Hello,

We are a toy brand that sells through supermarkets and online. For next season we want a remote-control walking T-rex with light and sound, for children from three years up. It has to look alive: walk forward on its two legs and move its arms, head and jaw as it goes. The handset needs five commands: walk, dance, fight, roar and stop. Steering and reverse are not needed. Plan for 200,000 sets a year. This is a cheap product, and cost matters more than anything except safety.

It will be used indoors on smooth hard floors, by children who hold its legs, push its head and turn it upside down. It must cross a metre of floor within 15 seconds, and must not fall over when it stops or is switched off with its cells in. The handset should work from about 3 m.

Standing, the toy may be at most 550 mm long, 200 mm wide and 350 mm high, and should weigh no more than 700 g with its cells. It runs at 4.5 V on ordinary AA cells (IEC LR6, up to 14.5 x 50.5 mm), and the handset takes AA cells too. One set should last two hours of play. A child must not be able to open a cell compartment without a tool.

It must pass EN 71 and ASTM F963. Nothing that comes off by hand may fit the 31.7 mm small-parts cylinder. Fingers must not reach wires or gears, nor get caught between leg and body.

We have no factory. A contract maker will build it by hand on a line where people change often. Where a wrongly fitted piece or lead would spoil the toy, please make that mistake impossible.

Kind regards,
Product management

## Design

**1. What the brief loads**

I take 0.6 kg as the design mass, so the toy weighs 5.9 N. A metre in 15 s is 67 mm/s. Normal walking loads are small. The loads that size the works come from a child who holds a leg or the head while the motor runs.

**2. Two legs that need not balance**

A real two-legged walk must carry the weight over one foot at each step. The ankles stand 50 mm either side of the middle, so the body would have to sway almost that far. That needs more joints and control than a cheap toy can carry. Plain driven wheels would be simple, but then the legs would not walk.

I choose legs that swing on fixed hips and don't lift, with a one-way roller in each sole. The foot that swings forward rolls; the one that swings back grips and pushes the body on. The toy stands on three points: both rollers and the underside of the tail.

**3. Weight between rollers and tail**

The head and jaw, budgeted at 75 g, hang about 130 mm ahead of the rollers: 9.7 kg mm. Three cells of 23 g in the tail lie about 100 mm behind them: 6.9 kg mm the other way. In the belly, over the rollers, the cells would give nothing, and the toy would tip onto its toes. So they go in the tail. The walls help too: 1.5 mm in the head, 1.7 mm in the torso, 2.4 mm and more in the tail.

**4. One motor and one crank for everything**

A motor for each function would allow free gestures, but adds gears, drivers and leads each time. One 130-size motor turns one crankshaft, and the commands become timed routines with their own sounds and lights. No limb can move alone.

- **Hips:** the crank throw is 4 mm, 26.9 mm from the hip. asin(4/26.9) gives 8.5 degrees each way. The two cranks stand half a turn apart.
- **Arms:** a link from each leg carrier rocks a shoulder lever.
- **Head and jaw:** a link from the left crank nods the head through about 19 degrees. A second link, anchored in the chest, opens the jaw 26 degrees as the head rises.

**5. Speed and torque**

- **Gearing:** 8:28, 10:30, 10:32 and 10:36 make 121:1. At 7,500 rpm the crank turns at 62 rpm. Three stages would need wheels of about 50 teeth, 25 mm across at module 0.5; the largest is now 18 mm.
- **Stride:** 2 x 145 mm x sin 8.5° = 43 mm. The 12-tooth ratchet can lose 30 degrees of an 8 mm radius, 4 mm. Two strides of 39 mm a turn give 80 mm/s.
- **Torque needed:** I allow 1.5 N of drag at the soles. With the crank pin nearest the hip, 1.5 x 145/22.9 x 4 mm = 0.038 N m at the crank. The head adds about 0.008 N m and the arms less.
- **Torque given:** 1 mN m x 121, at about 58 % efficiency, is 0.07 N m.

**6. When a child holds a leg**

The last wheel runs loose on the shaft and drives it through six cones. At about 0.12 N m it rides up them against a spring. Square to the crank, this limits the pin to 0.12/0.004 = 30 N and the last tooth pair to 0.12/0.009 = 13 N. The slip torque depends on friction, so it must be measured.

At 30 N the near crank bearing carries 38 N on 8.4 x 1.5 mm, or 3 MPa, against a yield of about 40 MPa for ABS: a greased moulded hole bears that, but its wear is to be tested. With the foot held, the ABS hip stud carries 36 N and sees about 6 MPa at its root, or 12 MPa if the sharp corner doubles it.

The weak spot is the neck. Near dead centre the clutch doesn't protect it, and I estimate up to 70 N in the neck link. That link buckles at about 74 N (π² x 2,300 x 29/94.5²). A margin of 4 N over an estimate is too little, so the link must be made wider. Ribs in the torso stop the head 2 degrees past each end of its nod and take part of a push from outside. A head or leg held near dead centre still needs a test, and the leg's load there a sum first.

**7. Feet**

Each roller is 16 mm in diameter and 14 mm wide, with a ribbed TPE tyre, and stands 2.7 mm proud. The sole rises before and behind it to clear the floor through the stride; the heel comes nearest, at 8 - 10 sin 12.4° - 5.3 cos 12.4° = 0.7 mm. The pawl falls by its own weight, so it runs without grease. A rib ends its lift at about 18 degrees, so it drops back after the toy has been upside down. Small rollers suit smooth floors only.

**8. Cells, leads and remote**

- **Tail:** two cells lie side by side under a screwed door, the third beneath them. A fuse that holds 1.2 A links the first two. Current passes a slide switch, then two contacts in the tail's plug.
- **Remote:** infrared needs one LED and one receiver, and is cheaper than radio; it needs a clear view. The receiver sits on top of the skull.
- **Handset:** two AA cells, five keys on a silicone pad, and the emitter in the front edge.
- **Leads:** the main board's five plugs differ in pitch or pole count, so none fits another's socket. The head's leads pass close to the neck's axis, where they bend least.
- **Stop:** the key acts through software; the slide switch cuts the toy's power.

**9. How 200,000 sets are made**

- **Shells, gearbox, tray, handset and keys:** ABS, injection moulded. Body, limbs and gearbox come in halves. Skins lean about 3 degrees, and so do openings where the mould halves close on each other.
- **Gears and linkage:** moulded acetal and nylon, but ABS for the arm and neck links. Neighbouring gears differ in material, which suits sliding teeth.
- **Teeth, tongue and ridge:** moulded PVC. The ridge is clear, with three lamps beneath it.
- **Tyres and key pad:** moulded TPE and silicone.
- **Crankshaft:** 4 mm steel, cold headed, with three flats and knurled ends.
- **Contacts and springs:** stamped spring steel and brass; coiled wire.
- **Bought:** motor, speaker, lamps, receiver, switch, fuse, dowels, ribbon and screws.

**10. Order of assembly**

1. Lay crank, shaft, pins, gears, motor and clutch in the left gearbox half. Screw on the right half and press on the second crank. The flats allow one position only.
2. Build head and jaw round the yoke and jaw link; glue in tongue and teeth.
3. Join head and gearbox by the neck link, then add carriers, levers and arm links.
4. Lay this unit in the left torso half with boards, ridge and speaker. Screw on the right half.
5. Close feet, legs and arms; snap the limbs on.
6. Wire and close the tail, load the cells and snap it on. A key lets it in one way up.
7. Solder the handset's leads with its shells side by side, then close it.

For service, tail, legs and arms pull off and the shells unscrew, except head and jaw, whose halves are bridged by the glued teeth.

**11. Verdicts**

| Target | Verdict |
|---|---|
| 1 m in 15 s | Met on paper with fresh cells: 12.4 s at rated load; tyre grip and worn cells to be tested |
| Stands when stopped or off | To be tested: with cells in, the centre of mass lies only a few millimetres behind the rollers by estimate; without them the toy rests on its toes. The balance with the head down, the worst position, must be worked out from weighed pieces; if it fails, the tail needs ballast |
| 550 x 200 x 350 mm | Met: about 460 long with the head down, 165 wide, 305 high with the head up |
| 700 g | About 600 g estimated; to be weighed |
| 4.5 V, AA cells | Met on paper: 3 x 1.5 V; for 14.5 mm cells the tail's cradles are 14.8 mm wide and the handset's bay 14.6 mm deep, to be checked on mouldings; coils take up the length |
| Two hours | About 3 h at 0.5 A from 1.5 Ah; to be tested |
| Five commands; 3 m range | Keys provided, routines still to be programmed; range to be tested |
| Compartments need a tool | Met: each door has a captive screw |
| Small parts | Met for tail, legs and arms, which a firm pull can free; all are too long for the cylinder (the arm about 100 mm, against 57 mm). Glued eyes, teeth and tongue are to be pull-tested |
| Fingers | Missed at thigh, arm and jaw, the rest to be tested: the gap over the thigh stays under 5 mm, but before and behind the thigh and behind the upper arm it changes with the swing; the jaw can bite. The slot behind the mouth is about 5 mm high |
| Wrong fitting | Met for cranks, board plugs and tail; missed for soldered leads, which can be swapped, and for the rollers and pawls, which can be laid in the sole the wrong way round. Each sole needs a rib that clears the ratchet but stops the wider tyre, and one behind the pawl's pivot that stops an arm laid backwards. Each foot needs a lower rib over the tyre, so that it can't close on a pawl's arm laid there. Leads that would spoil the toy if swapped need keyed plugs instead of solder, at extra cost in every set. |
| EN 71, ASTM F963 | ASTM F963 missed at thigh, arm and jaw; the rest to be tested, drops included |
| Cheap | Not costed: pieces, moulds and hand work have to be priced |

To spare fingers, the hip recess must be widened before and behind the thigh, and the shoulder recess behind the arm, until 13 mm stays free at each end of the swing, as ASTM F963 asks where a 5 mm rod can enter; torso screws may have to move. Only a soft spring in the jaw link may pull the jaw shut; its force has to be worked out and tested, and a test house must say whether ASTM F963 allows so soft a bite. The model below still lacks the wider recesses and neck link, the jaw spring, the ribs in soles and feet and the keyed plugs, and can't be released without them.

design.py (build123d, millimetres) builds the pieces and their assembly, and ends with product, the parts list, where each made piece names the folder of its shop programs. Its other words: bodies: what moves as one, the first standing still; joins: how the copies of a body hold; joints: a tree, each at 0 in the pose drawn; flexible: thin and springy; stops: copies that meet at the end of a range; loops: pins that close a linkage; couples: gears, screws, belts and cables; followers: pushed along until they touch; springs: their two ends; cables: drawn only; order: each copy with the way it comes from, and how far; show: about six seconds of the product at work; beside: lies by the product; bends: pressed aside as the other moves; yearly: how many are made in a year; spec: the ratings, loads, sizes and flows of such a product; drives: what moves each axis. Part 1 of 4:

FILE: design.py
import functools
import math
from bisect import bisect
from collections import namedtuple
from itertools import accumulate

from build123d import *


# Pieces of the animal are drawn in its side view: X towards the tail, Y up, Z to its left.
# Z is the way the moulds open. "side" is 1 for the left and -1 for the right.
LEFT, RIGHT = 1, -1
WALL, HEAD_WALL, TAIL_WALL = 1.7, 1.5, 2.4  # the light head and the heavy tail keep the weight between the rollers and the tail
SKIN_DRAFT = 3
DRAFT = 1
PIN_DRAFT = 0.6
SHUT_DRAFT = 3  # of open ends and windows, where the mould's halves close on each other
COVE, ROOT = 0.85, 0.4  # inside corners between walls, half a wall, and at the roots of ribs

# ---------------------------------------------------------------- the skin
# A row is a section from the back line to the belly line:
# (back x, y, belly x, y, half width, fullness at the back, at the belly); 2 is an ellipse, 6 nearly square.
# A swell is a muscle or hollow along a line: (x, y, x, y, radius, height).
# A fold is a crease along an arc: (centre x, y, radius, from angle, to angle, depth); negative, it is a roll of skin.
# A welt is a bony rim, horn or knob along a line: (points, radius, height). A plate stands proud inside its outline: (corners, height).
# The hide is bands of scales: pitch along the body, across / 3 scales round half of it, creases (from row, to row, depth) between the bands.
# start, end: the depth of a dome that closes that end. solid: how much of each end is not hollow. thickens: (from, to, by) the wall grows.
# seamless: the room inside is one face.
TORSO = dict(
    rows=[(-93, 207.5, -119, 163, 25, 2.2, 2.15), (-80, 203.5, -108, 148, 28.5, 2.0, 2.15), (-61, 200, -88, 131, 33, 1.9, 2.2),
          (-35, 196, -61, 114, 39, 1.85, 2.2), (-7, 189, -35, 90, 42, 1.95, 2.0), (19, 178, -9, 79, 40, 2.1, 1.95),
          (47, 161, 24, 96, 33, 2.2, 2.1), (76, 139.3, 52, 97.7, 24.3, 2.2, 2.2)],
    swells=[(-52, 170, -55, 140, 14, 3), (-84, 186, -64, 184, 11, 3.5), (-24, 170, 18, 168, 11, 4), (32, 152, 35, 132, 11, 3),
            (-36, 182, -40, 160, 6, -1.5), (-84, 146, -74, 140, 11, -4), (-38, 116, -30, 106, 13, -5), (61, 120, 61, 120, 3, 1.8)],
    folds=[(-76, 168, 21, -10, 150, 0.7), (-72, 160, 17, -70, 20, 1), (-72, 160, 23, -100, 30, 1), (-72, 160, 29, -115, -10, 1),
           (-72, 160, 35, -110, -40, 0.9), (0, 137, 36, -10, 150, 0.9), (0, 137, 42, -25, 120, 0.8), (0, 137, 48, -30, 60, 0.7)],
    pitch=5.5, across=60, scales=0.55, creases=[(0, 7, 0.25)], solid=(-2, WALL), seamless=True)
HEAD = dict(
    rows=[(-220, 255.5, -220, 218, 14, 2.3, 3), (-209, 257, -209, 215, 16.5, 2.2, 3), (-196, 256, -197, 210, 18, 2.1, 3),
          (-180, 256, -183, 198, 20.5, 2.2, 3), (-162, 256, -168, 187, 26, 2.7, 2.6), (-143, 251, -153, 183, 28, 2.5, 2.5),
          (-124, 244, -141, 181, 27.5, 2.2, 2.3), (-106, 230, -131, 178, 26, 2.2, 2.2), (-95.7, 205.8, -122.8, 173.4, 22, 2.1, 2.1),
          (-90, 203.2, -118.3, 167.2, 22, 2.1, 2.1), (-84.6, 198.6, -111.1, 162.5, 21.5, 2.1, 2.1)],
    start=13,
    swells=[(-185, 251, -163, 253.5, 5, 7), (-175, 241, -175, 241, 7.5, -2.5), (-205, 243, -193, 243, 7.5, -3), (-158, 243, -162, 227, 8, 3),
            (-185, 230, -168, 227, 5, 2), (-220, 247.5, -217, 250, 3, -1.5), (-212, 252, -190, 251, 3, 1.5)],
    folds=[(-175, 241, 17, -130, 20, 0.7), (-185, 240, 40, -30, 4, -0.8), (-185, 240, 46.5, -34, 9, -0.9), (-185, 240, 53.5, -37, 2, -0.9), (-185, 240, 60, -38, -2, -0.7)],
    welts=[([(-190, 235), (-201, 233.5), (-209, 236), (-213, 244), (-210, 251)], 1.8, 1.4),  # round the hollow before the eye
           ([(-216, 246.5), (-221, 244.5), (-223.5, 247), (-220, 252), (-215, 253)], 1.3, 1),  # round the nostril
           ([(-183, 233), (-175, 229.5), (-168, 231)], 2, 1.5), ([(-157, 243), (-149, 241)], 3, 2.4),  # under the eye; the cheek's horn
           *(([(x, 251)], 1.6, 1.8) for x in range(-186, -157, 4)), *(([(x, 251.5)], 1.5, 1.3) for x in range(-206, -189, 4))],
    plates=[([(-197, 230), (-176, 216), (-154, 220), (-155, 235), (-146, 238), (-146, 243), (-155, 250), (-156, 260), (-188, 260), (-187, 248.5),
              (-169, 248.5), (-164.5, 244), (-166, 237), (-172, 233), (-188, 235.5)], 1.3)],  # brow and cheek
    pitch=4.2, across=66, scales=0.45, creases=[(-1, 5, 0.15), (5, 8, 0.7)], seamless=True)
JAW = dict(
    rows=[(-217, 207, -215, 172.5, 13.5, 3, 2.6), (-205, 211, -203, 173, 17, 3, 2.6), (-190, 215, -187, 176, 20.5, 3, 2.6),
          (-178, 219, -174, 177, 24.5, 3, 2.7), (-167, 220.5, -165, 179, 28, 3.2, 2.8), (-157, 221, -157, 183, 29, 3.2, 2.8)],
    start=11, end=15.5,
    folds=[(-157, 205, 8, -170, 30, 0.6), (-157, 205, 13, -160, 0, 0.6)],
    pitch=4.5, across=39, scales=0.4, creases=[(-1, 6, 0.25)], seamless=True)
TAIL = dict(
    rows=[(76.2, 139, 52.3, 97.6, 24, 2.2, 2.2), (100, 123, 78.5, 85.7, 21.7, 2.3, 2.3), (124.5, 107, 104.7, 72.7, 19.7, 2.3, 2.3),
          (150, 88, 134, 60, 16, 2.1, 2.1), (176, 72, 167, 46, 13, 2, 2), (199, 61, 197, 39, 11, 2, 2),
          (219, 57, 225, 38.5, 9.3, 2, 2), (233, 62, 245, 49.5, 7.8, 2, 2), (239, 70, 251.5, 67.5, 5.8, 2, 2), (235, 76.5, 240.5, 82, 3.6, 2, 2)],
    end=4, solid=(1.9, 22), thickens=(92, 112, 1.3), curled=True,
    pitch=5.5, across=30, scales=0.4, creases=[(0, 9, 0.3)])
LEG = dict(
    rows=[(25.5, 135, -29.5, 135, 18, 2.5, 2.5), (25.5, 131, -29.8, 131, 18, 2.5, 2.5), (23, 117, -33, 115, 18, 2.3, 2.4), (15, 99, -37, 96, 17, 2.2, 2.4),
          (7, 86, -37, 78, 15.5, 2.2, 2.4), (9, 78, -29, 62, 15, 2.2, 2.4), (18, 71, -12, 51, 13.5, 2.2, 2.3),
          (29, 61, 2, 41, 12, 2.2, 2.2), (41, 47, 10, 34, 11.5, 2.4, 2.2), (38, 34, 12, 28, 10.5, 2.3, 2.3), (37, 22, 11, 22, 11, 2.3, 2.3)],
    start=26.5, solid=(WALL, WALL),
    swells=[(-9, 130, -18, 88, 13, 2.5), (9, 108, -4, 77, 4, -2), (-26, 72, -23, 68, 8, 1.5), (31, 45, 31, 45, 6, 1.5)],
    pitch=5, across=33, scales=0.5, creases=[(-1, 5, 0.3), (5, 10, 0.45)])
ARM = dict(
    rows=[(-64, 163, -88, 173, 10.5, 2.3, 2.3), (-70, 149, -95, 160, 11, 2.2, 2.2), (-83, 135, -99, 153, 9.5, 2.2, 2.2),
          (-97, 130, -104, 150, 9, 2.2, 2.2), (-113, 133, -112, 151, 8.5, 2.2, 2.2), (-130, 138, -126, 151.5, 6.2, 2.2, 2.2),
          (-141, 139, -136, 154.5, 5.5, 2.4, 2.4)],
    start=13, end=6, solid=(WALL, 4),
    pitch=4, across=27, scales=0.45, creases=[(-1, 6, 0.25)])
FINGER = dict(end=3, pitch=4, across=10, creases=[(0, 2, 0.25)])
FINGERS = [dict(rows=[(-134, 140, -133, 147.5, 3.8, 2, 2), (-148, 139.5, -147, 146.5, 3.4, 2, 2), (-158, 142, -157, 146, 1.9, 2, 2)], **FINGER),
           dict(rows=[(-133, 145.5, -129, 152, 3.6, 2, 2), (-144, 152, -140, 158, 3.3, 2, 2), (-151, 158, -148, 161, 1.9, 2, 2)], **FINGER)]


def between(rows):
    """A smooth curve through the rows that never overshoots them: gives the row at a distance, and the rows' distances."""
    steps = [(math.dist(a[:2], b[:2]) + math.dist(a[2:4], b[2:4])) / 2 for a, b in zip(rows, rows[1:])]
    marks = [0, *accumulate(steps)]
    rates = [[(q - p) / h for p, q in zip(a, b)] for a, b, h in zip(rows, rows[1:], steps)]
    slopes = [rates[0], *([2 * p * q / (p + q) if p * q > 0 else 0 for p, q in zip(a, b)] for a, b in zip(rates, rates[1:])), rates[-1]]

    def row(s):
        if not 0 < s < marks[-1]:
            k = 0 if s <= 0 else -1
            run = [(rates[k][i] + rates[k][i + 2]) / 2 * (s - marks[k]) for i in (0, 1)]
            return [*(p + d for p, d in zip(rows[k], run * 2)), *rows[k][4:]]
        k = bisect(marks, s) - 1
        t, h = (s - marks[k]) / steps[k], steps[k]
        return [(1 + 2 * t) * (1 - t) ** 2 * a + t * (1 - t) ** 2 * h * p + t * t * (3 - 2 * t) * b + t * t * (t - 1) * h * q
                for a, b, p, q in zip(rows[k], rows[k + 1], slopes[k], slopes[k + 1])]

    return row, marks


def evenly(values, lengths, count):
    """count + 1 values at equal steps of length."""
    run = [0, *accumulate(lengths)]
    spots = [(min(bisect(run, s := run[-1] * k / count), len(lengths)) - 1, s) for k in range(count + 1)]
    return [values[i] + (values[i + 1] - values[i]) * (s - run[i]) / lengths[i] for i, s in spots]


def off_line(at, points):
    """How far a point lies from a line through these points."""
    gaps = []
    for (x0, y0), (x1, y1) in zip(points, points[1:] or points):
        t = min(max(((at[0] - x0) * (x1 - x0) + (at[1] - y0) * (y1 - y0)) / ((x1 - x0) ** 2 + (y1 - y0) ** 2 or 1), 0), 1)
        gaps.append(math.dist(at, (x0 + t * (x1 - x0), y0 + t * (y1 - y0))))
    return min(gaps)


def within(at, corners):
    """How far a point lies inside an outline; negative outside it."""
    closed, (x, y) = [*corners, corners[0]], at
    crossings = sum((y0 > y) != (y1 > y) and x < x0 + (y - y0) * (x1 - x0) / (y1 - y0) for (x0, y0), (x1, y1) in zip(closed, closed[1:]))
    return off_line(at, closed) * (1 if crossings % 2 else -1)


def relief(form, x, y, creased):
    """How far the skin is lifted at a point of the side view. The room inside follows the swells only."""
    lift = 0
    for x0, y0, x1, y1, radius, height in form.get("swells", ()):
        lift += height * math.exp(-(off_line((x, y), [(x0, y0), (x1, y1)]) / radius) ** 2)
    for points, radius, height in form.get("welts", ()) if creased else ():
        lift += height * math.exp(-(off_line((x, y), points) / radius) ** 2)
    for corners, height in form.get("plates", ()) if creased else ():
        lift += height * min(max(within((x, y), corners) + 0.5, 0), 1)
    for cx, cy, radius, first, last, depth in form.get("folds", ()) if creased else ():
        along = (math.degrees(math.atan2(y - cy, x - cx)) - first) % 360 / (last - first)
        if along < 1:
            lift -= depth * math.sin(math.pi * along) ** 0.5 * math.exp(-((math.hypot(x - cx, y - cy) - radius) / 1.6) ** 2)
    return lift


def sections(form, wall=0.0, sink=0.0):
    """The control points of each section of a half body, three to a band of scales. With wall: of the smooth room inside it."""
    row, marks = between(form["rows"])
    start, end = form.get("start", 0), form.get("end", 0)
    solid = form.get("solid", (wall if start else -2, wall if end else -2)) if wall else (0, 0)
    first, last = solid[0] - start, marks[-1] + end - solid[1]
    domes = [max(d - wall, 1) for d in (start, end)]
    pitch, across = (1.6 * form["pitch"], min(form["across"], 18)) if wall else (form["pitch"], form["across"])

    def closing(s):
        """What is left of the section where a dome closes the end."""
        deep = max(1 - (s - first) / domes[0] if start else 0, 1 - (last - s) / domes[1] if end else 0, 0)
        return math.sqrt(1 - (deep * 0.985) ** 2)

    fine = [first + (last - first) * (1 - math.cos(math.pi * k / 400)) / 2 for k in range(401)]
    lengths = [math.hypot(b - a, (closing(b) - closing(a)) * math.dist(row(a)[:2], row(a)[2:4]) / 2) for a, b in zip(fine, fine[1:])]
    places = evenly(fine, lengths, 3 * max(round(sum(lengths) / pitch), 3))
    thin, thick, more = form.get("thickens", (0, 1, 0))
    out = []
    for k, s in enumerate(places):
        here = wall and wall + more * min(max((s - thin) / (thick - thin), 0), 1)
        x0, y0, x1, y1, wide, *fullness = row(s)
        chord, before, after = math.hypot(x1 - x0, y1 - y0), row(s - 2), row(s + 2)
        ux, uy = (x1 - x0) / chord, (y1 - y0) / chord
        runs = [(after[i] - before[i], after[i + 1] - before[i + 1]) for i in (0, 2)]
        inset = [here * min(math.hypot(*r) / max(abs(r[0] * uy - r[1] * ux), 0.01), 1.8) for r in runs]
        number = bisect(marks, s) - 1
        depth = 0 if wall else closing(s) ** 4 * sum(d for a, b, d in form.get("creases", ()) if a <= number < b)
        crease = depth if k % 3 == 0 and 0 < k < len(places) - 1 else 0
        middle = (chord + inset[0] - inset[1]) / 2
        half = ((chord - sum(inset)) / 2 - crease) * closing(s)
        high = (wide - here * math.hypot(1, (after[4] - before[4]) / 4) - crease) * closing(s) + sink
        lean = math.tan(math.radians(SKIN_DRAFT)) * high / half
        onward = math.copysign(1, runs[0][1] * ux - runs[0][0] * uy)
        open_end = k == 0 and solid[0] < 0 or k == len(places) - 1 and solid[1] < 0
        tilt = onward * math.tan(math.radians(SHUT_DRAFT if open_end else DRAFT)) * (1 - 2 * (s - first) / (last - first))  # draft for the two end faces

        def point(t):
            power = 2 / fullness[t > math.pi / 2]
            rise = abs(math.sin(t)) ** power
            return complex(middle - half * math.copysign(abs(math.cos(t)) ** power, math.cos(t)) * (1 - lean * rise), rise * high)

        arch = [point(math.pi * (1 - math.cos(math.pi * i / 120)) / 2) for i in range(121)]
        points = []
        for i, p in enumerate(evenly(arch, [abs(b - a) for a, b in zip(arch, arch[1:])], across)):
            x, y, rise = x0 + ux * p.real, y0 + uy * p.real, min(p.imag / high * 1.6, 1)
            groove = form.get("scales", 0) if depth and k % 3 and (i + k // 3 * 2 + k // 12) % 3 == 0 else 0
            z = p.imag - sink + (relief(form, x, y, not wall) - groove) * rise * rise * (3 - 2 * rise) * closing(s)
            points.append((x - uy * tilt * z, y + ux * tilt * z, z))
        out.append(points)
    return out


def body(form, wall=0.0, parting=lambda x, y: 0):
    """Half a sculpted body on +Z, lofted band by band; it reaches a little below its parting. With wall: the room inside it."""
    grid = [[Vector(x, y, z + parting(x, y)) for x, y, z in points] for points in sections(form, wall, 0.9 if wall else 0.4)]
    count = len(grid[0])
    arches = [Edge.make_bspline(points, [0, 0, 0, *range(count - 2), *[count - 3] * 3], 3) for points in grid]
    faces, rims, band = [], ([], []), len(grid) - 1 if wall and form.get("seamless") else 3
    for k in range(0, len(grid) - 1, band):
        faces.append(Shell.make_loft([Wire([arch]) for arch in arches[k:k + band + 1]]).face())
        for rim, i in zip(rims, (0, -1)):
            rim.append(min(faces[-1].edges(), key=lambda edge: (edge @ 0.5 - (grid[k + band // 2][i] + grid[k + band // 2 + 1][i]) / 2).length))
    chords = [Edge.make_line(points[0], points[-1]) for points in (grid[0], grid[-1])]
    faces += [Face(Wire([arch, chord])) for arch, chord in zip((arches[0], arches[-1]), chords)]
    if form.get("curled"):
        forward = lambda edge: Edge(edge.wrapped.Oriented(rims[0][0].wrapped.Orientation()))
        faces += [Face.make_surface_from_curves(forward(a), forward(b)) for a, b in zip(*rims)]
    else:
        faces.append(Face(Wire([chords[0], *rims[1], chords[1], *rims[0][::-1]])))
    return Solid(Shell(faces))


def skin_height(form, at):
    """The half width of a body at a point of the side view."""
    return min((p for points in sections(form) for p in points), key=lambda p: math.dist(p[:2], at))[2]


def slimmer(form, share):
    """The plain inside face of a limb."""
    return {**form, "rows": [(*r[:4], r[4] * share, *r[5:]) for r in form["rows"]], "swells": (), "scales": 0, "across": min(form["across"], 16)}


# ---------------------------------------------------------------- features with draft
FAR, FLIP = 70, Rot(180, 0, 0)
Half = namedtuple("Half", "outer room beyond extras")  # a moulding: outside, hollow, all past the parting, and what stands across it


def polar(at, radius, degrees):
    return at[0] + radius * math.cos(math.radians(degrees)), at[1] + radius * math.sin(math.radians(degrees))


def heading(a, b):
    return math.degrees(math.atan2(b[1] - a[1], b[0] - a[0]))


def box_corners(x0, y0, x1, y1, radius=0):
    return [(x0, y0, radius), (x1, y0, radius), (x1, y1, radius), (x0, y1, radius)]


def grown(corners, by):
    """Corners (x, y) or (x, y, radius), counter-clockwise, with each side moved outward."""
    out = []
    for a, b, c in zip([corners[-1], *corners], corners, [*corners[1:], corners[0]]):
        p, q = ((Vector(*v[:2]) - Vector(*u[:2])).normalized() for u, v in ((a, b), (b, c)))
        shift = Vector(p.Y + q.Y, -p.X - q.X) * (by / (1 + p.dot(q)))
        radius = b[2] + by * math.copysign(1, p.cross(q).Z) if len(b) > 2 and b[2] else 0
        out.append((b[0] + shift.X, b[1] + shift.Y, radius))
    return out


def rounded(corners, radius):
    """With this radius at each corner that is sharp."""
    return [(x, y, r or radius) for x, y, r in corners]


def outline(corners, z=0.0):
    """The lines of a closed outline in their order, with arcs at the corners that have a radius."""
    turns = []
    for a, b, c in zip([corners[-1], *corners], corners, [*corners[1:], corners[0]]):
        at = Vector(b[0], b[1], z)
        p, q = ((Vector(v[0], v[1], z) - at).normalized() for v in (a, c))
        radius, half = b[2] if len(b) > 2 else 0, math.acos(p.dot(q)) / 2
        leg, rise = radius / math.tan(half), radius / math.sin(half) - radius
        turns.append((at + p * leg, at + (p + q).normalized() * rise, at + q * leg) if radius > 0 else (at,))
    edges = []
    for turn, following in zip(turns, [*turns[1:], turns[0]]):
        edges += [Edge.make_three_point_arc(*turn)] if len(turn) > 1 else []
        edges.append(Edge.make_line(turn[-1], following[0]))
    return edges


def slab(corners, z0, z1, draft=DRAFT, grow=0.0):
    """A prism with this outline at z0, which widens towards z1 by its draft (negative: narrows)."""
    near = outline(grown(corners, grow), z0)
    if not draft:
        return Solid.extrude(Face(Wire(near)), (0, 0, z1 - z0))
    far = outline(grown(corners, grow + abs(z1 - z0) * math.tan(math.radians(draft))), z1)
    faces = [Face(Wire(near)), Face(Wire(far))]
    for a, b in zip(near, far):
        if a.geom_type == GeomType.LINE:
            faces.append(Face(Wire.make_polygon([a @ 0, a @ 1, b @ 1, b @ 0])))
        else:
            axis = Axis(a.arc_center, (a % 0).cross(a % 0.5))
            faces.append(Face.revolve(Edge.make_line(a @ 0, b @ 0), math.degrees(a.length / a.radius), axis))
    return Solid(Shell(faces))


def dish(corners, z0, z1, radius, draft=DRAFT, grow=0.0):
    """A slab with a radius round its face at z0."""
    prism = slab(corners, z0, z1, draft, grow)
    return prism.fillet(radius, min(prism.faces(), key=lambda face: abs(face.center().Z - z0)).edges())


def blend(part, feature, radius, mode=Mode.SUBTRACT, past=-0.3):
    """Takes a wall or rib out of a room, or adds it to a body, and rounds the inside corner at its root, past that level."""
    add(feature, mode=mode)
    fillet([edge for edge in part.edges(Select.NEW) if (edge @ 0.5).Z > past], radius)


def turned(at, *profile):
    """A round feature along Z from its (diameter, z) corners."""
    face = Face(Wire.make_polygon([(d / 2, 0, z) for d, z in profile]))
    return Solid.revolve(face, 360, Axis.Z).moved(Pos(*at))


def wider(d, length, draft=PIN_DRAFT):
    return d + 2 * abs(length) * math.tan(math.radians(draft))


def peg(at, d, z0, z1, draft=PIN_DRAFT):
    """A pin or hole of diameter d at z0, which widens towards z1 by its draft (negative: narrows)."""
    return turned(at, (0, z0), (d, z0), (wider(d, z1 - z0, draft), z1), (0, z1))


def rib(a, b, z0=-3, thick=1.1, z1=FAR / 2 + 10):
    """A rib from a to b with its edge at z0, thickening towards the wall."""
    length = math.dist(a, b)
    return slab(box_corners(0, -thick / 2, length, thick / 2), z0, z1, PIN_DRAFT).moved(Pos(*a) * Rot(0, 0, heading(a, b)))


def below(z=0.0):
    return Solid.make_box(900, 900, 200, Plane((-450, -350, z - 200)))


def moulding(half):
    """The piece between the two sides of its mould."""
    with BuildPart() as piece:
        add(half.outer)
        add(half.room, mode=Mode.SUBTRACT)
        add(half.beyond, mode=Mode.SUBTRACT)
        if half.extras:
            add(half.extras)
    return piece.part


def mirrored(piece, about=Plane.XY):
    with BuildPart() as other:
        mirror(piece, about=about)
    return other.part


# Screwed bosses for thread-forming screws 2.6: the pilot boss has a spigot that locates in the well boss.
SCREW_D, SCREW_LENGTH, PILOT_D, CLEAR_D = 2.6, 8, 2.1, 2.9
BOSS_D, WELL_D, WELL_BOSS_D = 5.2, 5.5, 7.8
SPIGOT, SCREW_SEAT = 1.2, 2.8


def pilot_boss(at, z0, depth, top=FAR):
    return turned(at, (PILOT_D, z0), (BOSS_D, z0), (wider(BOSS_D, top - z0), top), (0, top), (0, z0 + depth), (wider(PILOT_D, depth, -PIN_DRAFT), z0 + depth))


def spigot(at, z=0.0):
    return turned(at, (PILOT_D + 0.3, z - SPIGOT), (BOSS_D - 0.6, z - SPIGOT), (BOSS_D - 0.04, z - SPIGOT + 0.3), (BOSS_D, z + 0.6), (PILOT_D, z + 0.6), (PILOT_D, z - SPIGOT + 0.3))


def well_boss(at, z=0.0):
    socket = BOSS_D + 0.15
    return turned(at, (socket + 0.1, z - 2), (WELL_BOSS_D, z - 2), (wider(WELL_BOSS_D, FAR), z + FAR), (0, z + FAR), (0, z + SPIGOT), (socket, z + SPIGOT))


def well(at, z=0.0):
    return turned(at, (0, z), (CLEAR_D, z), (CLEAR_D, z + SCREW_SEAT), (WELL_D, z + SCREW_SEAT), (wider(WELL_D, FAR), z + FAR), (0, z + FAR))


def open_well():
    """A well at the skin's edge: it opens along Y, and leaves no thin lip there."""
    half = WELL_D / 2
    return peg((0, 0), CLEAR_D, 0, SCREW_SEAT, 0).fuse(slab([(-half, -half, half - 0.1), (half, -half, half - 0.1), (half, 8), (-half, 8)], SCREW_SEAT, FAR, PIN_DRAFT))


def screwed(form, places, wells, parting=lambda x, y: 0):
    """For one half of a screwed pair: its bosses, its holes from outside, and its spigots."""
    levels = [(at, parting(*at)) for at in places]
    if wells:
        return [well_boss(*p) for p in levels], [well(*p) for p in levels], []
    depths = [min(skin_height(form, at) - 1.4, 15) + 2 for at in places]
    return [pilot_boss(at, z - 2, depth, z + FAR) for (at, z), depth in zip(levels, depths)], [], [spigot(*p) for p in levels]


# ---------------------------------------------------------------- axes and links (inside
CRANK, THROW, HIP = (0, 158), 4, (-14, 135)
CRANK_ANGLE = 168
SHOULDER, NECK, JAW_HINGE = (-76, 168), (-102, 184), (-157, 205)
PEG, EAR, LEVER = (0, 143), (-12, 162), 12.5  # on the leg carrier and the shoulder lever
YOKE_PIN, YOKE_BRACE = (polar(NECK, reach, -82) for reach in (25.5, 18))
JAW_PIN, JAW_ANCHOR = polar(JAW_HINGE, 8.1, 85), (-76, 191.3)
TAIL_AT = Pos(64, 118.5) * Rot(0, 0, -30)

# Levels across the body, from its middle outward
BOX_IN, BOX_OUT = 11.6, 13.1
DISC_OUT, CARRIER_IN, CARRIER_OUT = 15.3, 17.3, 20.3
ARM_LINK_IN, LINK_THICK, NECK_LINK_THICK = CARRIER_OUT + 0.2, 2, 1.6
FLOOR, LIMB_FACE = 27, 27.6  # the floor of the hip and shoulder recesses, and the limbs' flat faces
PLAY = 0.2
GATE_RELIEF = 0.6  # the left contact wall stands back from the gate on the right one

# ---------------------------------------------------------------- contacts
CELL_D, CELL_LENGTH, CELL_PITCH = 14.3, 50.3, 14.6  # AA cell, IEC LR6
STRIP, CONTACT_WIDE, CONTACT_LONG, CONTACT_REACH = 0.3, 8, 12.4, 8  # the plates of the tail's plug and socket, which lie shut in between two halves
CELL_CONTACT_WIDE, CELL_CONTACT_ABOVE, CELL_CONTACT_BELOW = 6.2, 5.6, 4  # a cell's contact, about the cell's axis
TAG_WIDE, TAG_FLOOR, TAG_ROOM, TAG_REACH = 2, 1.3, 0.7, 2.6  # its solder tag passes the groove's floor and is bent over under it
GROOVE, HOLDER, HOLDER_BACK = 1, 3, 2.2
LEAF_HIGH = 2.3  # a cell's plus end bears on a leaf, and a coil presses on its minus end with 3 to 5 N, short cell or long
COIL_D, COIL_WIRE, COIL_TURNS, COIL_FITTED, COIL_FREE = 4.6, 0.45, 4, 5.2, 8.4
BAY_LENGTH = CELL_LENGTH + LEAF_HIGH + COIL_FITTED + 2 * STRIP - HOLDER - GROOVE
# A door's screw is captive: its thread is driven once through the door's floor, which then turns freely on its waist.
DOOR_SCREW_LENGTH, WAIST_D, WAIST_LONG, DOOR_FLOOR, DOOR_SLIDE = 12, 1.8, 6.7, 1.2, 1.6


def contact_slot(x, y, depth):
    """A groove for a contact plate in a wall across X, with a window on one side for the coil and on the other for the wire."""
    half, reach = CONTACT_WIDE / 2, HOLDER / 2 + 0.7
    with BuildPart() as slot:
        add(slab(box_corners(x - GROOVE / 2, y - half - 0.15, x + GROOVE / 2, y + half + 0.15), depth, -2, PIN_DRAFT))
        add(slab(box_corners(x - reach, y - half + 1, x + reach, y + half - 1), depth, -2, SHUT_DRAFT))
    return slot.part


def cell_slot(x, ys, facing, level, mouth):
    """The groove for one contact of the cells whose axes lie at this level, with a window for each leaf or coil."""
    half, floor = CELL_CONTACT_WIDE / 2 + 0.15, level - CELL_CONTACT_BELOW
    x0, x1 = sorted((x, x + facing * HOLDER))
    return [slab(box_corners(x - GROOVE / 2, min(ys) - half, x + GROOVE / 2, max(ys) + half), floor, mouth, PIN_DRAFT),
            *(slab(box_corners(x0, y - COIL_D / 2 - 0.15, x1, y + COIL_D / 2 + 0.15), floor, mouth, PIN_DRAFT) for y in ys)]


def tag_slot(x, y, facing, level):
    """The way of a contact's tag through the floor of its groove."""
    (x0, x1), half, floor = sorted((x, x - facing * (GROOVE / 2 + TAG_ROOM))), TAG_WIDE / 2 + 0.15, level - CELL_CONTACT_BELOW
    return slab(box_corners(x0, y - half, x1, y + half), floor, floor - TAG_FLOOR - 0.5, PIN_DRAFT)


def captive_boss(at, seat, top):
    """On a door: the tube into which the screw's thread draws back."""
    end, floor = seat - WAIST_LONG, seat - DOOR_FLOOR
    return turned(at, (CLEAR_D + 0.2, end), (BOSS_D + 0.2, end), (BOSS_D + 0.35, floor), (WELL_BOSS_D - 0.2, floor), (wider(WELL_BOSS_D - 0.2, top - floor), top),
                  (0, top), (0, floor), (CLEAR_D + 0.05, floor))


def captive_well(at, seat):
    return turned(at, (0, seat - DOOR_FLOOR), (PILOT_D, seat - DOOR_FLOOR), (PILOT_D, seat), (WELL_D, seat), (wider(WELL_D, 8), seat + 8), (0, seat + 8))


# ---------------------------------------------------------------- torso
TORSO_SCREWS = [(-62.5, 190.5), (-7.5, 174.8), (65, 136.4), (33, 107), (-50, 116), (-96, 150)]
HIP_RECESS = [(-53, 76), (37, 76), (31, 118, 20), (24.5, 163.6, 30.5), (-23, 163.6, 27)]  # over the thigh the gap stays under 5 mm
SHOULDER_RECESS = [(-118, 122), (-63, 122), (-56.5, 189.5, 14.3), (-90, 180, 13.5)]
HIP_WINDOW = box_corners(-11, PEG[1] - 12, 11, PEG[1] + 12, 3)
HUB_D = 13.6
NECK_STUD_D, NECK_SIDE = 6, 21
UP_STOP, DOWN_STOP = (polar(NECK, 20, angle) for angle in (36, -90))  # the head's rim meets them 2 degrees past the ends of its nod
STOP_EDGE, STOP_THICK, DOWN_STOP_HEADING = 4, 1.2, -18
LINK_PIN_D, LINK_POST_D = 3.2, 6
BOX_MOUNTS, MOUNT_PIN_D = [(-28, 124.5), (18, 119), (20, 160.5)], 3.4
BOARD_AT, BOARD_SIZE, BOARD_LEVEL = (-55.5, 146), (40, 30), 8
BOARD_HOLES = [(-16, -11), (16, -11)]
SPEAKER, SPEAKER_D, SPEAKER_RIM = (-10, 103), 28, 2.6
SOUND_FROM, SOUND_SLOTS, SOUND_PITCH = -27, 5, 3.2
PLUG_LONG, PLUG_HALF, PLUG_POLES = 17, 11, (-4.9, 4.9)
PLUG_KEY, PLUG_KEY_HALF = box_corners(-5, PLUG_HALF - 0.5, 2, PLUG_HALF + 1.6), 1.2  # the tail goes in one way up only
PLUG_WALL = HOLDER / 2 - PLUG_LONG
SOCKET_HALF, SOCKET_WALL, SOCKET_COVE = PLUG_HALF + 0.55, 1.1, 0.6
BULKHEAD = PLUG_WALL + GROOVE - 2 * STRIP - COIL_FITTED
RIDGE_FROM, RIDGE_SPIKES, RIDGE_PITCH, RIDGE_HALF = 4, 12, 14.6, 2.85
RIDGE_PINS, RIDGE_PIN_D, RIDGE_PIN_DEPTH, RIDGE_BOSS = (44, 154), 2.4, 7.5, 3.6
RIDGE_HOLES = (RIDGE_PIN_D + 0.1, RIDGE_PIN_D + 0.6)  # the front pin locates; the rear hole leaves room for the mouldings' scatter
LAMP_BOARD_THICK = 1


@functools.cache
def spine(distance, height=0.0):
    """A point above the back line, at a distance from the collar."""
    row, marks = between(TORSO["rows"])
    places = [marks[-1] * k / 200 for k in range(201)]
    run = [0, *accumulate(math.dist(row(a)[:2], row(b)[:2]) for a, b in zip(places, places[1:]))]
    k = min(bisect(run, distance), 200) - 1
    s = places[k] + (places[k + 1] - places[k]) * (distance - run[k]) / (run[k + 1] - run[k])
    return polar(row(s)[:2], height, heading(row(s - 4)[:2], row(s + 4)[:2]) + 90)


def link_post(at, side, top=FAR, reach=2.5):
    """One of the two posts between which the jaw link's eye turns, and the pin that the left one carries."""
    end = LINK_THICK / 2 + PLAY
    if side == LEFT:
        return peg(at, LINK_POST_D - 1.4, end, top), [peg(at, LINK_PIN_D + 0.03, end + 0.5, -end - reach, -PIN_DRAFT)]
    bore = LINK_PIN_D + 0.15
    return turned(at, (bore, end), (LINK_POST_D - 0.4, end), (wider(LINK_POST_D - 0.4, top), top), (0, top), (0, end + 12), (bore - 0.26, end + 12)), []


def tail_socket():
    """Two walls that guide the tail's plug, and the one between them that holds the contacts."""
    inner, outer, front, back = SOCKET_HALF, SOCKET_HALF + SOCKET_WALL, BULKHEAD - HOLDER / 2, BULKHEAD + HOLDER / 2 - 0.1
    return TAIL_AT * slab([(front, -outer, 2), (2, -outer), (2, -inner), (back, -inner, 1.4), (back, inner, 1.4), (2, inner), (2, outer), (front, outer, 2)], -3, 45, PIN_DRAFT)


@functools.cache
def torso_skin():
    with BuildPart() as skin:
        add(body(TORSO))
        add([dish(r, FLOOR, FAR, COVE, SKIN_DRAFT) for r in (HIP_RECESS, SHOULDER_RECESS)], mode=Mode.SUBTRACT)
        add([slab(HIP_WINDOW, FLOOR - 3, FLOOR + 1, SKIN_DRAFT), peg(SHOULDER, HUB_D + 0.25, FLOOR - 3, FLOOR + 1)], mode=Mode.SUBTRACT)
    with BuildPart() as room:
        add(body(TORSO, WALL))
        # the end wall with the tail's socket, the backs of the recesses, and the speaker's two ribs
        end = room.faces().filter_by(GeomType.PLANE).sort_by(Axis.X)[-1]
        add(tail_socket(), mode=Mode.SUBTRACT)
        roots = room.edges(Select.NEW)
        fillet([edge for edge in room.edges() if (edge @ 0.5).Z > 0 and (edge in roots or end.is_inside(edge @ 0.5, 0.001))], SOCKET_COVE)
        for recess in (HIP_RECESS, SHOULDER_RECESS):
            blend(room, dish(recess, FLOOR - WALL, FAR, COVE + WALL, SKIN_DRAFT, WALL), COVE)
        x, y = SPEAKER
        blend(room, [rib((x + dx, y - 30), (x + dx, y + SPEAKER_RIM + 2.5)) for dx in (-9, 9)], ROOT)
    return skin.part, room.part


@functools.cache
def torso_half(side):
    skin, hollow = torso_skin()
    bosses, wells, extras = screwed(TORSO, TORSO_SCREWS, side == RIGHT)
    # the neck's stud, the jaw link's anchor, and the cups that hold the gearbox
    bosses.append(turned(NECK, (3, 13), (NECK_STUD_D - 0.8, 13), (NECK_STUD_D - 0.17, 13.4), (NECK_STUD_D, NECK_SIDE + PLAY),
                         (8, NECK_SIDE + PLAY), (8.4, 35), (0, 35), (0, 23), (2.75, 23)))
    post, pin = link_post(JAW_ANCHOR, side, reach=5.2)
    bosses.append(post)
    extras += pin
    seat = BOX_OUT if side == LEFT else BOX_OUT + PLAY
    bosses += [turned(at, (MOUNT_PIN_D + 0.6, seat), (6, seat), (wider(6, FAR), FAR), (0, FAR), (0, 25), (MOUNT_PIN_D - 0.15, 25), (MOUNT_PIN_D + 0.15, seat + 0.3))
               for at in BOX_MOUNTS]
    # posts for the ridge and its lamp board, and for the main board
    ridge_pins = [spine(s, -RIDGE_PIN_DEPTH) for s in RIDGE_PINS]
    if side == LEFT:
        bosses += [peg(at, 4.2, RIDGE_BOSS + LAMP_BOARD_THICK, 30) for at in ridge_pins]
        extras += [peg(at, RIDGE_PIN_D, RIDGE_BOSS + LAMP_BOARD_THICK + 0.5, -RIDGE_BOSS - 2.5, -PIN_DRAFT) for at in ridge_pins]
        bosses += [pilot_boss((BOARD_AT[0] + x, BOARD_AT[1] + y), BOARD_LEVEL, 17) for x, y in BOARD_HOLES]
    else:
        mouth, bore = RIDGE_BOSS + 0.05, RIDGE_PIN_D - 0.05  # the left half's pins end in these
        bosses += [turned(at, (bore + 0.6, mouth), (4.8, mouth), (wider(4.8, 30), 30), (0, 30), (0, mouth + 9), (bore - 0.18, mouth + 9), (bore, mouth + 0.3)) for at in ridge_pins]
    # ribs tie the top cup to the hip's recess, and the rump's boss to the socket
    ties = [rib(BOX_MOUNTS[2], polar(BOX_MOUNTS[2], 6, -150), FLOOR - 1.2, 3)]
    if side == LEFT:
        ties.append(rib(*(polar(TORSO_SCREWS[2], r, -120) for r in (1.6, 3.8)), thick=3.8))
    else:  # the head's stops: one leans on the jaw link's post, and a low rib ties the other to the collar
        stops = [(UP_STOP, 8.6, heading(UP_STOP, JAW_ANCHOR), STOP_EDGE), (DOWN_STOP, 17, DOWN_STOP_HEADING, STOP_EDGE), (DOWN_STOP, -13.5, DOWN_STOP_HEADING, 15)]
        ties += [rib(at, polar(at, long, towards), edge, STOP_THICK) for at, long, towards, edge in stops]
    # notches in the rim: ridge, sound slots, speaker, tail plug, contacts
    x, y = SPEAKER
    ends = (RIDGE_FROM - 0.3, RIDGE_FROM + RIDGE_SPIKES * RIDGE_PITCH + 0.3)
    along = [ends[0] + (ends[1] - ends[0]) * k / 8 for k in range(9)]
    notches = [slab([*(spine(s, -3.2) for s in along), *(spine(s, 2.5) for s in along[::-1])], RIDGE_HALF + 0.1, -2, SKIN_DRAFT)]
    for k in range(SOUND_SLOTS):
        slot = SOUND_FROM + k * SOUND_PITCH
        notches.append(slab(box_corners(slot - 0.55, y - 28, slot + 0.55, y - 12), 5, -2, SHUT_DRAFT))
    notches.append(slab(box_corners(x - 11, y - 0.05, x + 11, y + SPEAKER_RIM + 0.05), math.sqrt((SPEAKER_D / 2) ** 2 - 8.3 ** 2) + 0.1, -2, PIN_DRAFT))
    notches.append(TAIL_AT * slab(box_corners(-4, -PLUG_HALF, 2, PLUG_HALF), PLUG_HALF + 0.1, -2, SHUT_DRAFT))  # it holds the plug by its four corners
    notches.append(TAIL_AT * slab(PLUG_KEY, PLUG_KEY_HALF + PLAY, -2, SKIN_DRAFT, 0.3))
    depth = CONTACT_REACH if side == LEFT else CONTACT_LONG - CONTACT_REACH
    notches += [TAIL_AT * contact_slot(BULKHEAD, pole, depth + 0.1) for pole in PLUG_POLES]
    if side == LEFT:
        notches.append(TAIL_AT * slab(box_corners(BULKHEAD - 3, -SOCKET_HALF - 2, BULKHEAD + 4, SOCKET_HALF + 2), GATE_RELIEF, -2, SKIN_DRAFT))
    with BuildPart() as outer:
        add(skin)
        if wells:
            add(wells, mode=Mode.SUBTRACT)
    with BuildPart() as room:
        add(hollow)
        add(ties, mode=Mode.SUBTRACT)
        add(bosses, mode=Mode.SUBTRACT)
        add(notches)
    return Half(outer.part, room.part, below(), extras)


def make_torso_left():
    return moulding(torso_half(LEFT))


def make_torso_right():
    return mirrored(moulding(torso_half(RIGHT)))


# ---------------------------------------------------------------- ridge and its lamp board
RIDGE_HIGH, RIDGE_TAB_HALF, STRIPES = 12, 2.5, 5
# The torso's rims close on the ridge's neck, between its base and its foot: (from the ends, heights over the back line, half width).
RIDGE_BASE, RIDGE_NECK, RIDGE_FOOT = (0, (-0.2, 3), 3.6), (0.3, (-3.1, 0.5), RIDGE_HALF - 0.05), (12, (-4.3, -2.9), 4.2)
RIDGE_LAMPS = [RIDGE_FROM + (k + 0.5) * RIDGE_PITCH for k in (3, 6, 9)]  # each shines up into a spike
RIDGE_GATE = spine(RIDGE_FROM + RIDGE_SPIKES * RIDGE_PITCH / 2 - 4, -4.8)  # a stub under the middle, for the mould's gate
NAPE_SWEEP, NAPE_ROOM = math.dist(NECK, HEAD["rows"][-1][:2]), 0.8  # the head's rim swings under the ridge's front end, inside the collar
LAMP_TIP, LAMP_LEADS, LED_HIGH = 1.6, 8.9, 5.2  # two depths under the back line, and a lamp's height
LAMP_BOARD_SPAN, LAMP_BOARD_DEPTHS = (39.5, 158.5), (4.6, 10.6)
LAMP_PADS = [(74.2 - 2.4 * k, 7.6) for k in range(4)]


def on_spine(distance):
    """X runs along the back line, Y stands on it."""
    return Pos(*spine(distance)) * Rot(0, 0, heading(spine(distance), spine(distance, 1)) - 90)


def ridge_band(short, heights, half):
    """A strip along the back line, with draft to both sides."""
    def section(z):
        lean = abs(z) * math.tan(math.radians(SKIN_DRAFT))
        first, long = RIDGE_FROM + short + lean, RIDGE_SPIKES * RIDGE_PITCH - 2 * (short + lean)
        under, over = ([(*spine(first + long * k / 12, h), z) for k in range(13)] for h in (heights[0] + lean, heights[1] - lean))
        return Wire([Edge.make_spline(under), Edge.make_line(under[-1], over[-1]), Edge.make_spline(over[::-1]), Edge.make_line(over[0], under[0])])

    return Solid.make_loft([section(z) for z in (-half, 0, half)], ruled=True)


def make_ridge():
    pins = [spine(s, -RIDGE_PIN_DEPTH) for s in RIDGE_PINS]
    stripes = [on_spine(RIDGE_FROM + (k + 0.5) * RIDGE_PITCH / STRIPES) for k in range(RIDGE_SPIKES * STRIPES)]
    with BuildPart() as ridge:
        add([ridge_band(*band) for band in (RIDGE_BASE, RIDGE_NECK, RIDGE_FOOT)])
        for way in (1, -1):
            add([on_spine(s) * slab(box_corners(-1.9, -RIDGE_PIN_DEPTH, 1.9, -3.6), 0, way * RIDGE_TAB_HALF, -SKIN_DRAFT) for s in RIDGE_PINS])
            add([peg(at, d + 2.1, way * RIDGE_BOSS, 0) for at, d in zip(pins, RIDGE_HOLES)])
        add(peg(RIDGE_GATE, 3.4, -RIDGE_FOOT[2] - 0.3, 0))
        for k in range(RIDGE_SPIKES):
            s = RIDGE_FROM + (k + 0.5) * RIDGE_PITCH
            high = RIDGE_HIGH * (0.72 + 0.28 * math.sin(math.pi * (k + 1) / (RIDGE_SPIKES + 1)))
            long = RIDGE_PITCH * (0.62 if 0 < k < RIDGE_SPIKES - 1 else 0.47)
            root, up = Vector(*spine(s, -0.6)), Vector(*spine(s, 1)) - Vector(*spine(s))
            back = Vector(up.Y, -up.X)
            for rise, lean, x, z in ((0, 0, long, RIDGE_HALF), (0.45, 0.5, 0.76 * long, 0.9 * RIDGE_HALF), (0.8, 1.3, 0.42 * long, 0.62 * RIDGE_HALF), (1, 2.2, 1, 0.7)):
                with BuildSketch(Plane(root + up * (rise * high) + back * lean, x_dir=back, z_dir=up)):
                    Ellipse(x, z)
            loft()
        add([peg(at, d, 0, way * 5) for at, d in zip(pins, RIDGE_HOLES) for way in (1, -1)], mode=Mode.SUBTRACT)
        add([peg(NECK, 2 * (NAPE_SWEEP + NAPE_ROOM), 0, way * 5, SKIN_DRAFT) for way in (1, -1)], mode=Mode.SUBTRACT)
        window = box_corners(-2.2, -6, 2.2, 0.3 - LAMP_TIP, 1)
        add([on_spine(s) * slab(window, 0, way * 5) for s in RIDGE_LAMPS for way in (1, -1)], mode=Mode.SUBTRACT)
        add([at * slab(box_corners(-0.9, 0.3, 0.9, 2.6), way * (RIDGE_BASE[2] - 0.1), way * (RIDGE_BASE[2] + 0.35), -40) for at in stripes for way in (1, -1)])
    return ridge.part


def lamp_board_point(distance, depth):
    """The board lies with its lamps towards the ridge, so its own Y points down."""
    x, y = spine(distance, -depth)
    return round(x, 1), -round(y, 1)


def lamp_board_outline():
    along = [LAMP_BOARD_SPAN[0] + (LAMP_BOARD_SPAN[1] - LAMP_BOARD_SPAN[0]) * k / 6 for k in range(7)]
    return [*(lamp_board_point(s, LAMP_BOARD_DEPTHS[0]) for s in along), *(lamp_board_point(s, LAMP_BOARD_DEPTHS[1]) for s in along[::-1])]


def bare_board(corners, thick, holes):
    with BuildPart() as board:
        with BuildSketch():
            Polygon(*corners, align=None)
            for at, d in holes:
                with Locations(at):
                    Circle(d / 2, mode=Mode.SUBTRACT)
        extrude(amount=thick, dir=(0, 0, 1))
    return board.part


def lamp_leads(distance):
    """Where a lamp's anode and cathode pass through the board."""
    leads = [(on_spine(distance) * Pos(way * LED_PITCH / 2, -LAMP_LEADS)).position for way in (-1, 1)]
    return [(round(at.X, 2), -round(at.Y, 2)) for at in leads]


def make_lamp_board():
    holes = [(lamp_board_point(s, RIDGE_PIN_DEPTH), d) for s, d in zip(RIDGE_PINS, RIDGE_HOLES)]
    return bare_board(lamp_board_outline(), LAMP_BOARD_THICK, holes + [(at, LED_HOLE_D) for s in RIDGE_LAMPS for at in lamp_leads(s)])


# ---------------------------------------------------------------- head and jaw
HEAD_SCREWS = [(-212, 244), (-143, 238), (-133, 189)]
JAW_SCREWS = [JAW_HINGE, (-211, 181)]
UPPER_LIP = [(-250, 244), (-214, 232), (-196, 231), (-177, 219)]
LOWER_LIP = [(-250, 187.7), (-179, 198.5)]
MOUTH = [(-250, 165), (-146, 165), (-159, 192.7), (-168, 195, 7), (-169.3, 206), (-175, 212), *UPPER_LIP[::-1]]
JAW_RECESS = [(-215, 160), (-148, 160), (-139.8, 186, 20), (-139.5, 222.5, 17), (-166.5, 222.5, 14), (-179, 210), (-215, 200)]
JAW_TOP = [*LOWER_LIP, (-168.5, 217, 10), (-155, 224), (-155, 240), (-250, 240)]
JAW_FORK = [(-176.5, 192), (-162, 189), (-150, 170), (-130, 170), (-130, 230), (-176.5, 230)]
GULLET_AT, GULLET_HIGH, GULLET_HALF = Pos(-178, 219) * Rot(0, 0, 45), 4.4, 7  # a slot for the tongue's root, too narrow for a finger
CHEEK = 12.5  # the half width of the head between the jaw's lobes
JAW_SWING = 27
JAW_SLOT_AT = Pos(*JAW_HINGE) * Rot(0, 0, heading(JAW_HINGE, JAW_PIN) - JAW_SWING / 2 - 90) * Pos(0, math.dist(JAW_HINGE, JAW_PIN) - 0.2)
EYE_AT, EYE_FLOOR, EYE_PAD = Pos(-175, 241) * Rot(0, 0, -12), 16, 1.6
EYE = [(-9.3, 0, 3.2), (0, -7, 5.8), (9.3, 0, 3.2), (0, 7, 5.8)]
LED_D, RECEIVER_D = 3, 5
MOUTH_LAMP = (-202, 231.3 + HEAD_WALL)
RECEIVER = (-174, 253.8)
LED_FLANGE, BACKING_LONG, BACKING_EDGE = 1, 6, 1.2
YOKE_SCREW, YOKE_IN, YOKE_OUT, PIVOT_TUBE_D, PIVOT_FLAT = (-113, 182), 9.7, 12.3, 9, 4.7


def upright_hole(at, d, y0, y1):
    """A round hole along Y in the parting, half of it in each shell."""
    return Solid.make_cylinder(d / 2, y1 - y0, Plane((at[0], at[1] + y0, 0), x_dir=(0, 0, -1), z_dir=(0, 1, 0)))


def backing(at, d):
    """A rib along Y, notched for a lamp that lies in the parting with its flange's back at this place: it can't be pushed in."""
    with BuildPart() as web:
        add(rib((0, -BACKING_LONG), (0, BACKING_LONG), BACKING_EDGE))
        add(slab(box_corners(-2, -0.1, 2, BACKING_LONG + 1), d / 2 + 0.6, 0, PIN_DRAFT), mode=Mode.SUBTRACT)
    return Pos(*at) * web.part

@functools.cache
def head_skin():
    slot = JAW_SLOT_AT * slab(box_corners(-6, -3.4, 6, 3.4, 3.2), CHEEK - 2.5, CHEEK + 1, SKIN_DRAFT)
    with BuildPart() as skin:
        add(body(HEAD))
        add(slab(MOUTH, -3, FAR, PIN_DRAFT), mode=Mode.SUBTRACT)
        add([dish(JAW_RECESS, CHEEK, FAR, COVE, SKIN_DRAFT), EYE_AT * slab(EYE, EYE_FLOOR, 30, 8), peg(NECK, PIVOT_TUBE_D + 0.4, NECK_SIDE, 30, SKIN_DRAFT)], mode=Mode.SUBTRACT)
        add([slot, EYE_AT * peg((0, 0), LED_D + 0.06, EYE_FLOOR - 2.5, EYE_FLOOR + 1), peg(NECK, NECK_STUD_D + 0.1, YOKE_IN - 1, NECK_SIDE + 1)], mode=Mode.SUBTRACT)
    with BuildPart() as room:
        add(body(HEAD, HEAD_WALL))
        blend(room, slab(rounded(grown(MOUTH, HEAD_WALL), 2), -3, FAR, PIN_DRAFT), COVE + 0.15)
        blend(room, dish(rounded(grown(JAW_RECESS, HEAD_WALL), 4), CHEEK - HEAD_WALL, FAR, COVE + HEAD_WALL, SKIN_DRAFT), HEAD_WALL / 2)
        blend(room, EYE_AT * slab(EYE, EYE_FLOOR - EYE_PAD, 35, 8, 1.2), HEAD_WALL / 2)
        tube = turned(NECK, (0, YOKE_IN), (PIVOT_TUBE_D - 0.08, YOKE_IN), (PIVOT_TUBE_D, YOKE_OUT), (PIVOT_TUBE_D + 1.6, YOKE_OUT), (PIVOT_TUBE_D + 2, 30), (0, 30))
        along_end = Pos(*NECK) * Rot(0, 0, heading(HEAD["rows"][-1][:2], HEAD["rows"][-1][2:4]))  # a flat keeps the tube inside the neck's open end
        add(tube & along_end * slab(box_corners(-9, -9, 9, PIVOT_FLAT), YOKE_IN - 1, 31, PIN_DRAFT), mode=Mode.SUBTRACT)
        gullet = GULLET_AT * slab(box_corners(-2, -GULLET_HIGH / 2, 4, GULLET_HIGH / 2), GULLET_HALF, -2, SKIN_DRAFT)
        add([gullet, upright_hole(MOUTH_LAMP, LED_D + 0.06, -3, 1), upright_hole(RECEIVER, RECEIVER_D + 0.06, -2, 5)])
    return skin.part, room.part


@functools.cache
def head_half(side):
    skin, hollow = head_skin()
    bosses, wells, extras = screwed(HEAD, HEAD_SCREWS, side == RIGHT)
    bosses.append(backing((RECEIVER[0], RECEIVER[1] - LED_FLANGE), RECEIVER_D))
    if side == LEFT:
        x, y = YOKE_SCREW
        bosses += [pilot_boss(YOKE_SCREW, YOKE_OUT - SPIGOT, 6.5 + SPIGOT), *(rib((x, y + way * 1.8), (x, y + way * 9), YOKE_OUT + 0.4, 1.2) for way in (1, -1))]
    post = wider(BOSS_D if side == LEFT else WELL_BOSS_D, CHEEK + 2)  # the jaw's hinge boss turns in this hole
    with BuildPart() as outer:
        add(skin)
        add([*wells, peg(JAW_HINGE, post + 0.3, CHEEK - 2.5, CHEEK + 1)], mode=Mode.SUBTRACT)
        if side == RIGHT:  # a throat joins the wide hole and the link pin's slot, and leaves no sliver between them
            add(JAW_SLOT_AT * slab(box_corners(-2.6, -6, 2.6, 0), CHEEK - 2.5, CHEEK + 1, SKIN_DRAFT), mode=Mode.SUBTRACT)
    with BuildPart() as room:
        add(hollow)
        add(bosses, mode=Mode.SUBTRACT)
    return Half(outer.part, room.part, below(), extras)


def make_head_left():
    return moulding(head_half(LEFT))


def make_head_right():
    return mirrored(moulding(head_half(RIGHT)))


@functools.cache
def jaw_skin():
    with BuildPart() as skin:
        add(body(JAW))
        add(slab(JAW_TOP, -3, FAR, PIN_DRAFT), mode=Mode.SUBTRACT)
    with BuildPart() as room:
        add(body(JAW, HEAD_WALL))
        blend(room, slab(rounded(grown(JAW_TOP, HEAD_WALL), HEAD_WALL), -3, FAR, PIN_DRAFT), HEAD_WALL / 2)
        add(slab(JAW_FORK, CHEEK + 0.4, -2, SKIN_DRAFT))
    return skin.part, room.part


@functools.cache
def jaw_half(side):
    skin, hollow = jaw_skin()
    bosses, wells, extras = screwed(JAW, JAW_SCREWS, side == RIGHT)
    post, pin = link_post(JAW_PIN, side)
    with BuildPart() as outer:
        add(skin)
        if wells:
            add(wells, mode=Mode.SUBTRACT)
    with BuildPart() as room:
        add(hollow)
        add([*bosses, post], mode=Mode.SUBTRACT)
    return Half(outer.part, room.part, below(), extras + pin)


def make_jaw_left():
    return moulding(jaw_half(LEFT))


def make_jaw_right():
    return mirrored(moulding(jaw_half(RIGHT)))


def make_eye_lens():
    with BuildPart() as lens:
        for z, share in ((0, 0.99), (1.8, 0.93), (3.4, 0.68), (4.2, 0.3)):
            with BuildSketch(Plane.XY.offset(z)):
                add(Face(Wire(outline([(x * share, y * share, r * share) for x, y, r in EYE]))))
        loft()
        add(peg((0, 0), LED_D + 0.2, 2.9, 0), mode=Mode.SUBTRACT)
        add(slab(box_corners(-6, 4.9, 6, 8), 0, 4, SKIN_DRAFT), mode=Mode.SUBTRACT)  # a flat keeps the gate's mark clear of the socket
    return lens.part


# A tooth row follows its arch, seen from above: (x, half width). Teeth: count, and (diameter, length) at the front and at the back.
UPPER_ARCH = [(-229.5, 0), (-228.3, 4.5), (-225, 8.3), (-219, 11.2), (-209, 13.4), (-196, 15), (-180, 17.2)]
LOWER_ARCH = [(-224, 0), (-222.8, 4.4), (-219.5, 8), (-213, 11.2), (-203, 13.8), (-191, 16.6), (-181, 19)]
UPPER_TEETH, LOWER_TEETH = (25, (4.4, 7.5), (3.8, 4.2)), (23, (4.4, 6.5), (3.9, 4.4))
GUM_WIDE, GUM_THICK, TOOTH_TIP = 4.9, 1.5, 1.2


def lip_height(lip, x):
    k = min(max(bisect([p[0] for p in lip], x), 1), len(lip) - 1)
    (x0, y0), (x1, y1) = lip[k - 1], lip[k]
    return y0 + (y1 - y0) * (x - x0) / (x1 - x0)


def behind_lip(lip, way, offset=0.0):
    """All that lies on the shell's side of a lip; the teeth point that way along Y."""
    line = [(-300, lip_height(lip, -300)), *lip[1:-1], (-120, lip_height(lip, -120))]
    corners = [*((x, y + way * offset) for x, y in line), (-120, 220 - way * 120), (-300, 220 - way * 120)]
    return Solid.extrude(Face(Wire.make_polygon([(x, y, -80) for x, y in corners])), (0, 0, 160))


def tooth_row(arch, lip, teeth, way):
    count, front, back = teeth
    path = Edge.make_spline([(x, 0, -z) for x, z in arch[:0:-1]] + [(x, 0, z) for x, z in arch])
    with BuildPart() as row:
        sides = [[path @ (k / 40) + (path % (k / 40)).cross(Vector(0, 1, 0)) * (hand * GUM_WIDE / 2) for k in range(41)] for hand in (1, -1)]
        gum = Wire([Edge.make_spline(sides[0]), Edge.make_line(sides[0][-1], sides[1][-1]), Edge.make_spline(sides[1][::-1]), Edge.make_line(sides[1][0], sides[0][0])])
        extrude(Face(gum), 300, dir=(0, 1, 0))
        add(behind_lip(lip, way, GUM_THICK), mode=Mode.INTERSECT)
        fangs = []
        for k in range(count):
            at, share = path @ ((k + 0.55) / (count + 0.1)), abs(2 * k / (count - 1) - 1)
            d, long = (a + (b - a) * share for a, b in zip(front, back))
            long += 0.5 * (min(k, count - 1 - k) % 3 == 1)
            root = Plane((at.X, lip_height(lip, at.X), at.Z), x_dir=(0, 0, 1), z_dir=(0, way, 0))
            with BuildPart(mode=Mode.PRIVATE) as tooth:
                with BuildSketch(Plane.XZ):
                    with BuildLine():
                        Polyline((TOOTH_TIP / 2, long + 1), (0, long + 1), (0, -2), (d / 2, -2), (d / 2 - 0.1, 2))
                        TangentArc((d / 2 - 0.1, 2), (TOOTH_TIP / 2, long + 1), tangent=(-0.1, 4))
                    make_face()
                revolve(axis=Axis.Z)
            fangs.append(root.location * tooth.part.solid())
        add(fangs)
        add(behind_lip(lip, way), mode=Mode.SUBTRACT)
    return row.part


def make_upper_teeth():
    return tooth_row(UPPER_ARCH, UPPER_LIP, UPPER_TEETH, -1)


def make_lower_teeth():
    return tooth_row(LOWER_ARCH, LOWER_LIP, LOWER_TEETH, 1)


# The tongue is drawn from above: X along the jaw's top from its rear end, Z up.
TONGUE = dict(rows=[(-37, 5.5, -37, -5.5, 4.5, 2.2, 2.2), (-28, 8.5, -28, -8.5, 6.5, 2.3, 2.3), (-15, 10, -15, -10, 10, 2.4, 2.4), (1, 9.8, 1, -9.8, 11.5, 2.4, 2.4)],
              start=4.5, swells=[(-32, 0, 0, 0, 2.2, -1)], pitch=3.6, across=21, scales=0.3, creases=[(0, 3, 0.2)])
TONGUE_AT = Pos(*LOWER_LIP[1]) * Rot(0, 0, heading(*LOWER_LIP)) * Pos(-1.2, 0) * Rot(-90, 0, 0)


@functools.cache
def tongue_half():
    return Half(body(TONGUE), body(TONGUE, HEAD_WALL), below(), [])


def make_tongue():
    return moulding(tongue_half())


# ---------------------------------------------------------------- tail, with the cells and the switch
# Sizes along the tail are measured from its root, in TAIL_AT.
CURL_FROM, CURL_RADIUS, CURL_ANGLE = 180, 80, 19  # the tip bends to the right
TAIL_SCREWS = [(7.5, 19.7), (7.5, -19.7), (100, -0.5), (146, 6)]
TAIL_SPIKES, TAIL_SPIKE_PITCH = 3, 8
BAY_WALLS = (6.1, 6.1 + BAY_LENGTH + HOLDER)  # the middles of the contacts' grooves
TRAY_CELLS = [(-7.5, 4.8), (7.5, 4.8), (0, -7.7)]  # y, and the level towards the door: two cells lie under it, the third in a trough beneath them
TRAY_CONTACTS = (-7.9, 7.9, 0)  # each in a groove of its own
CRADLE, TRAY_WALL, TRAY_RIM, HOLDER_HALF = CELL_D / 2 + 0.25, 1.2, 6.6, 4.5
RIBBON_AT, RIBBON_WIDE, RIBBON_THICK = 30, 8, 0.15
DOOR = [(3.4, -15.6, 2), (65, -15.6, 10), (77, -7.5, 4), (77, 7.5, 4), (65, 15.6, 10), (3.4, 15.6, 2)]
DOOR_LEVEL, DOOR_SCREW, DOOR_TAB = 8.1, (70.5, 0), (19.3, 20.6)
DOOR_SEAT = DOOR_LEVEL + WAIST_LONG
SWITCH_AT, SWITCH_BODY, SWITCH_KNOB, SWITCH_TRAVEL = TAIL_AT * Pos(82, -13.2) * Rot(0, 0, 6.5), (11.6, 4.6, 5.6), 3, 3
BARB, BARB_RAMP = 0.6, 56  # a ramp this steep lets go under a firm pull


def in_tail(x, y):
    return tuple((TAIL_AT * Pos(x, y)).position)[:2]
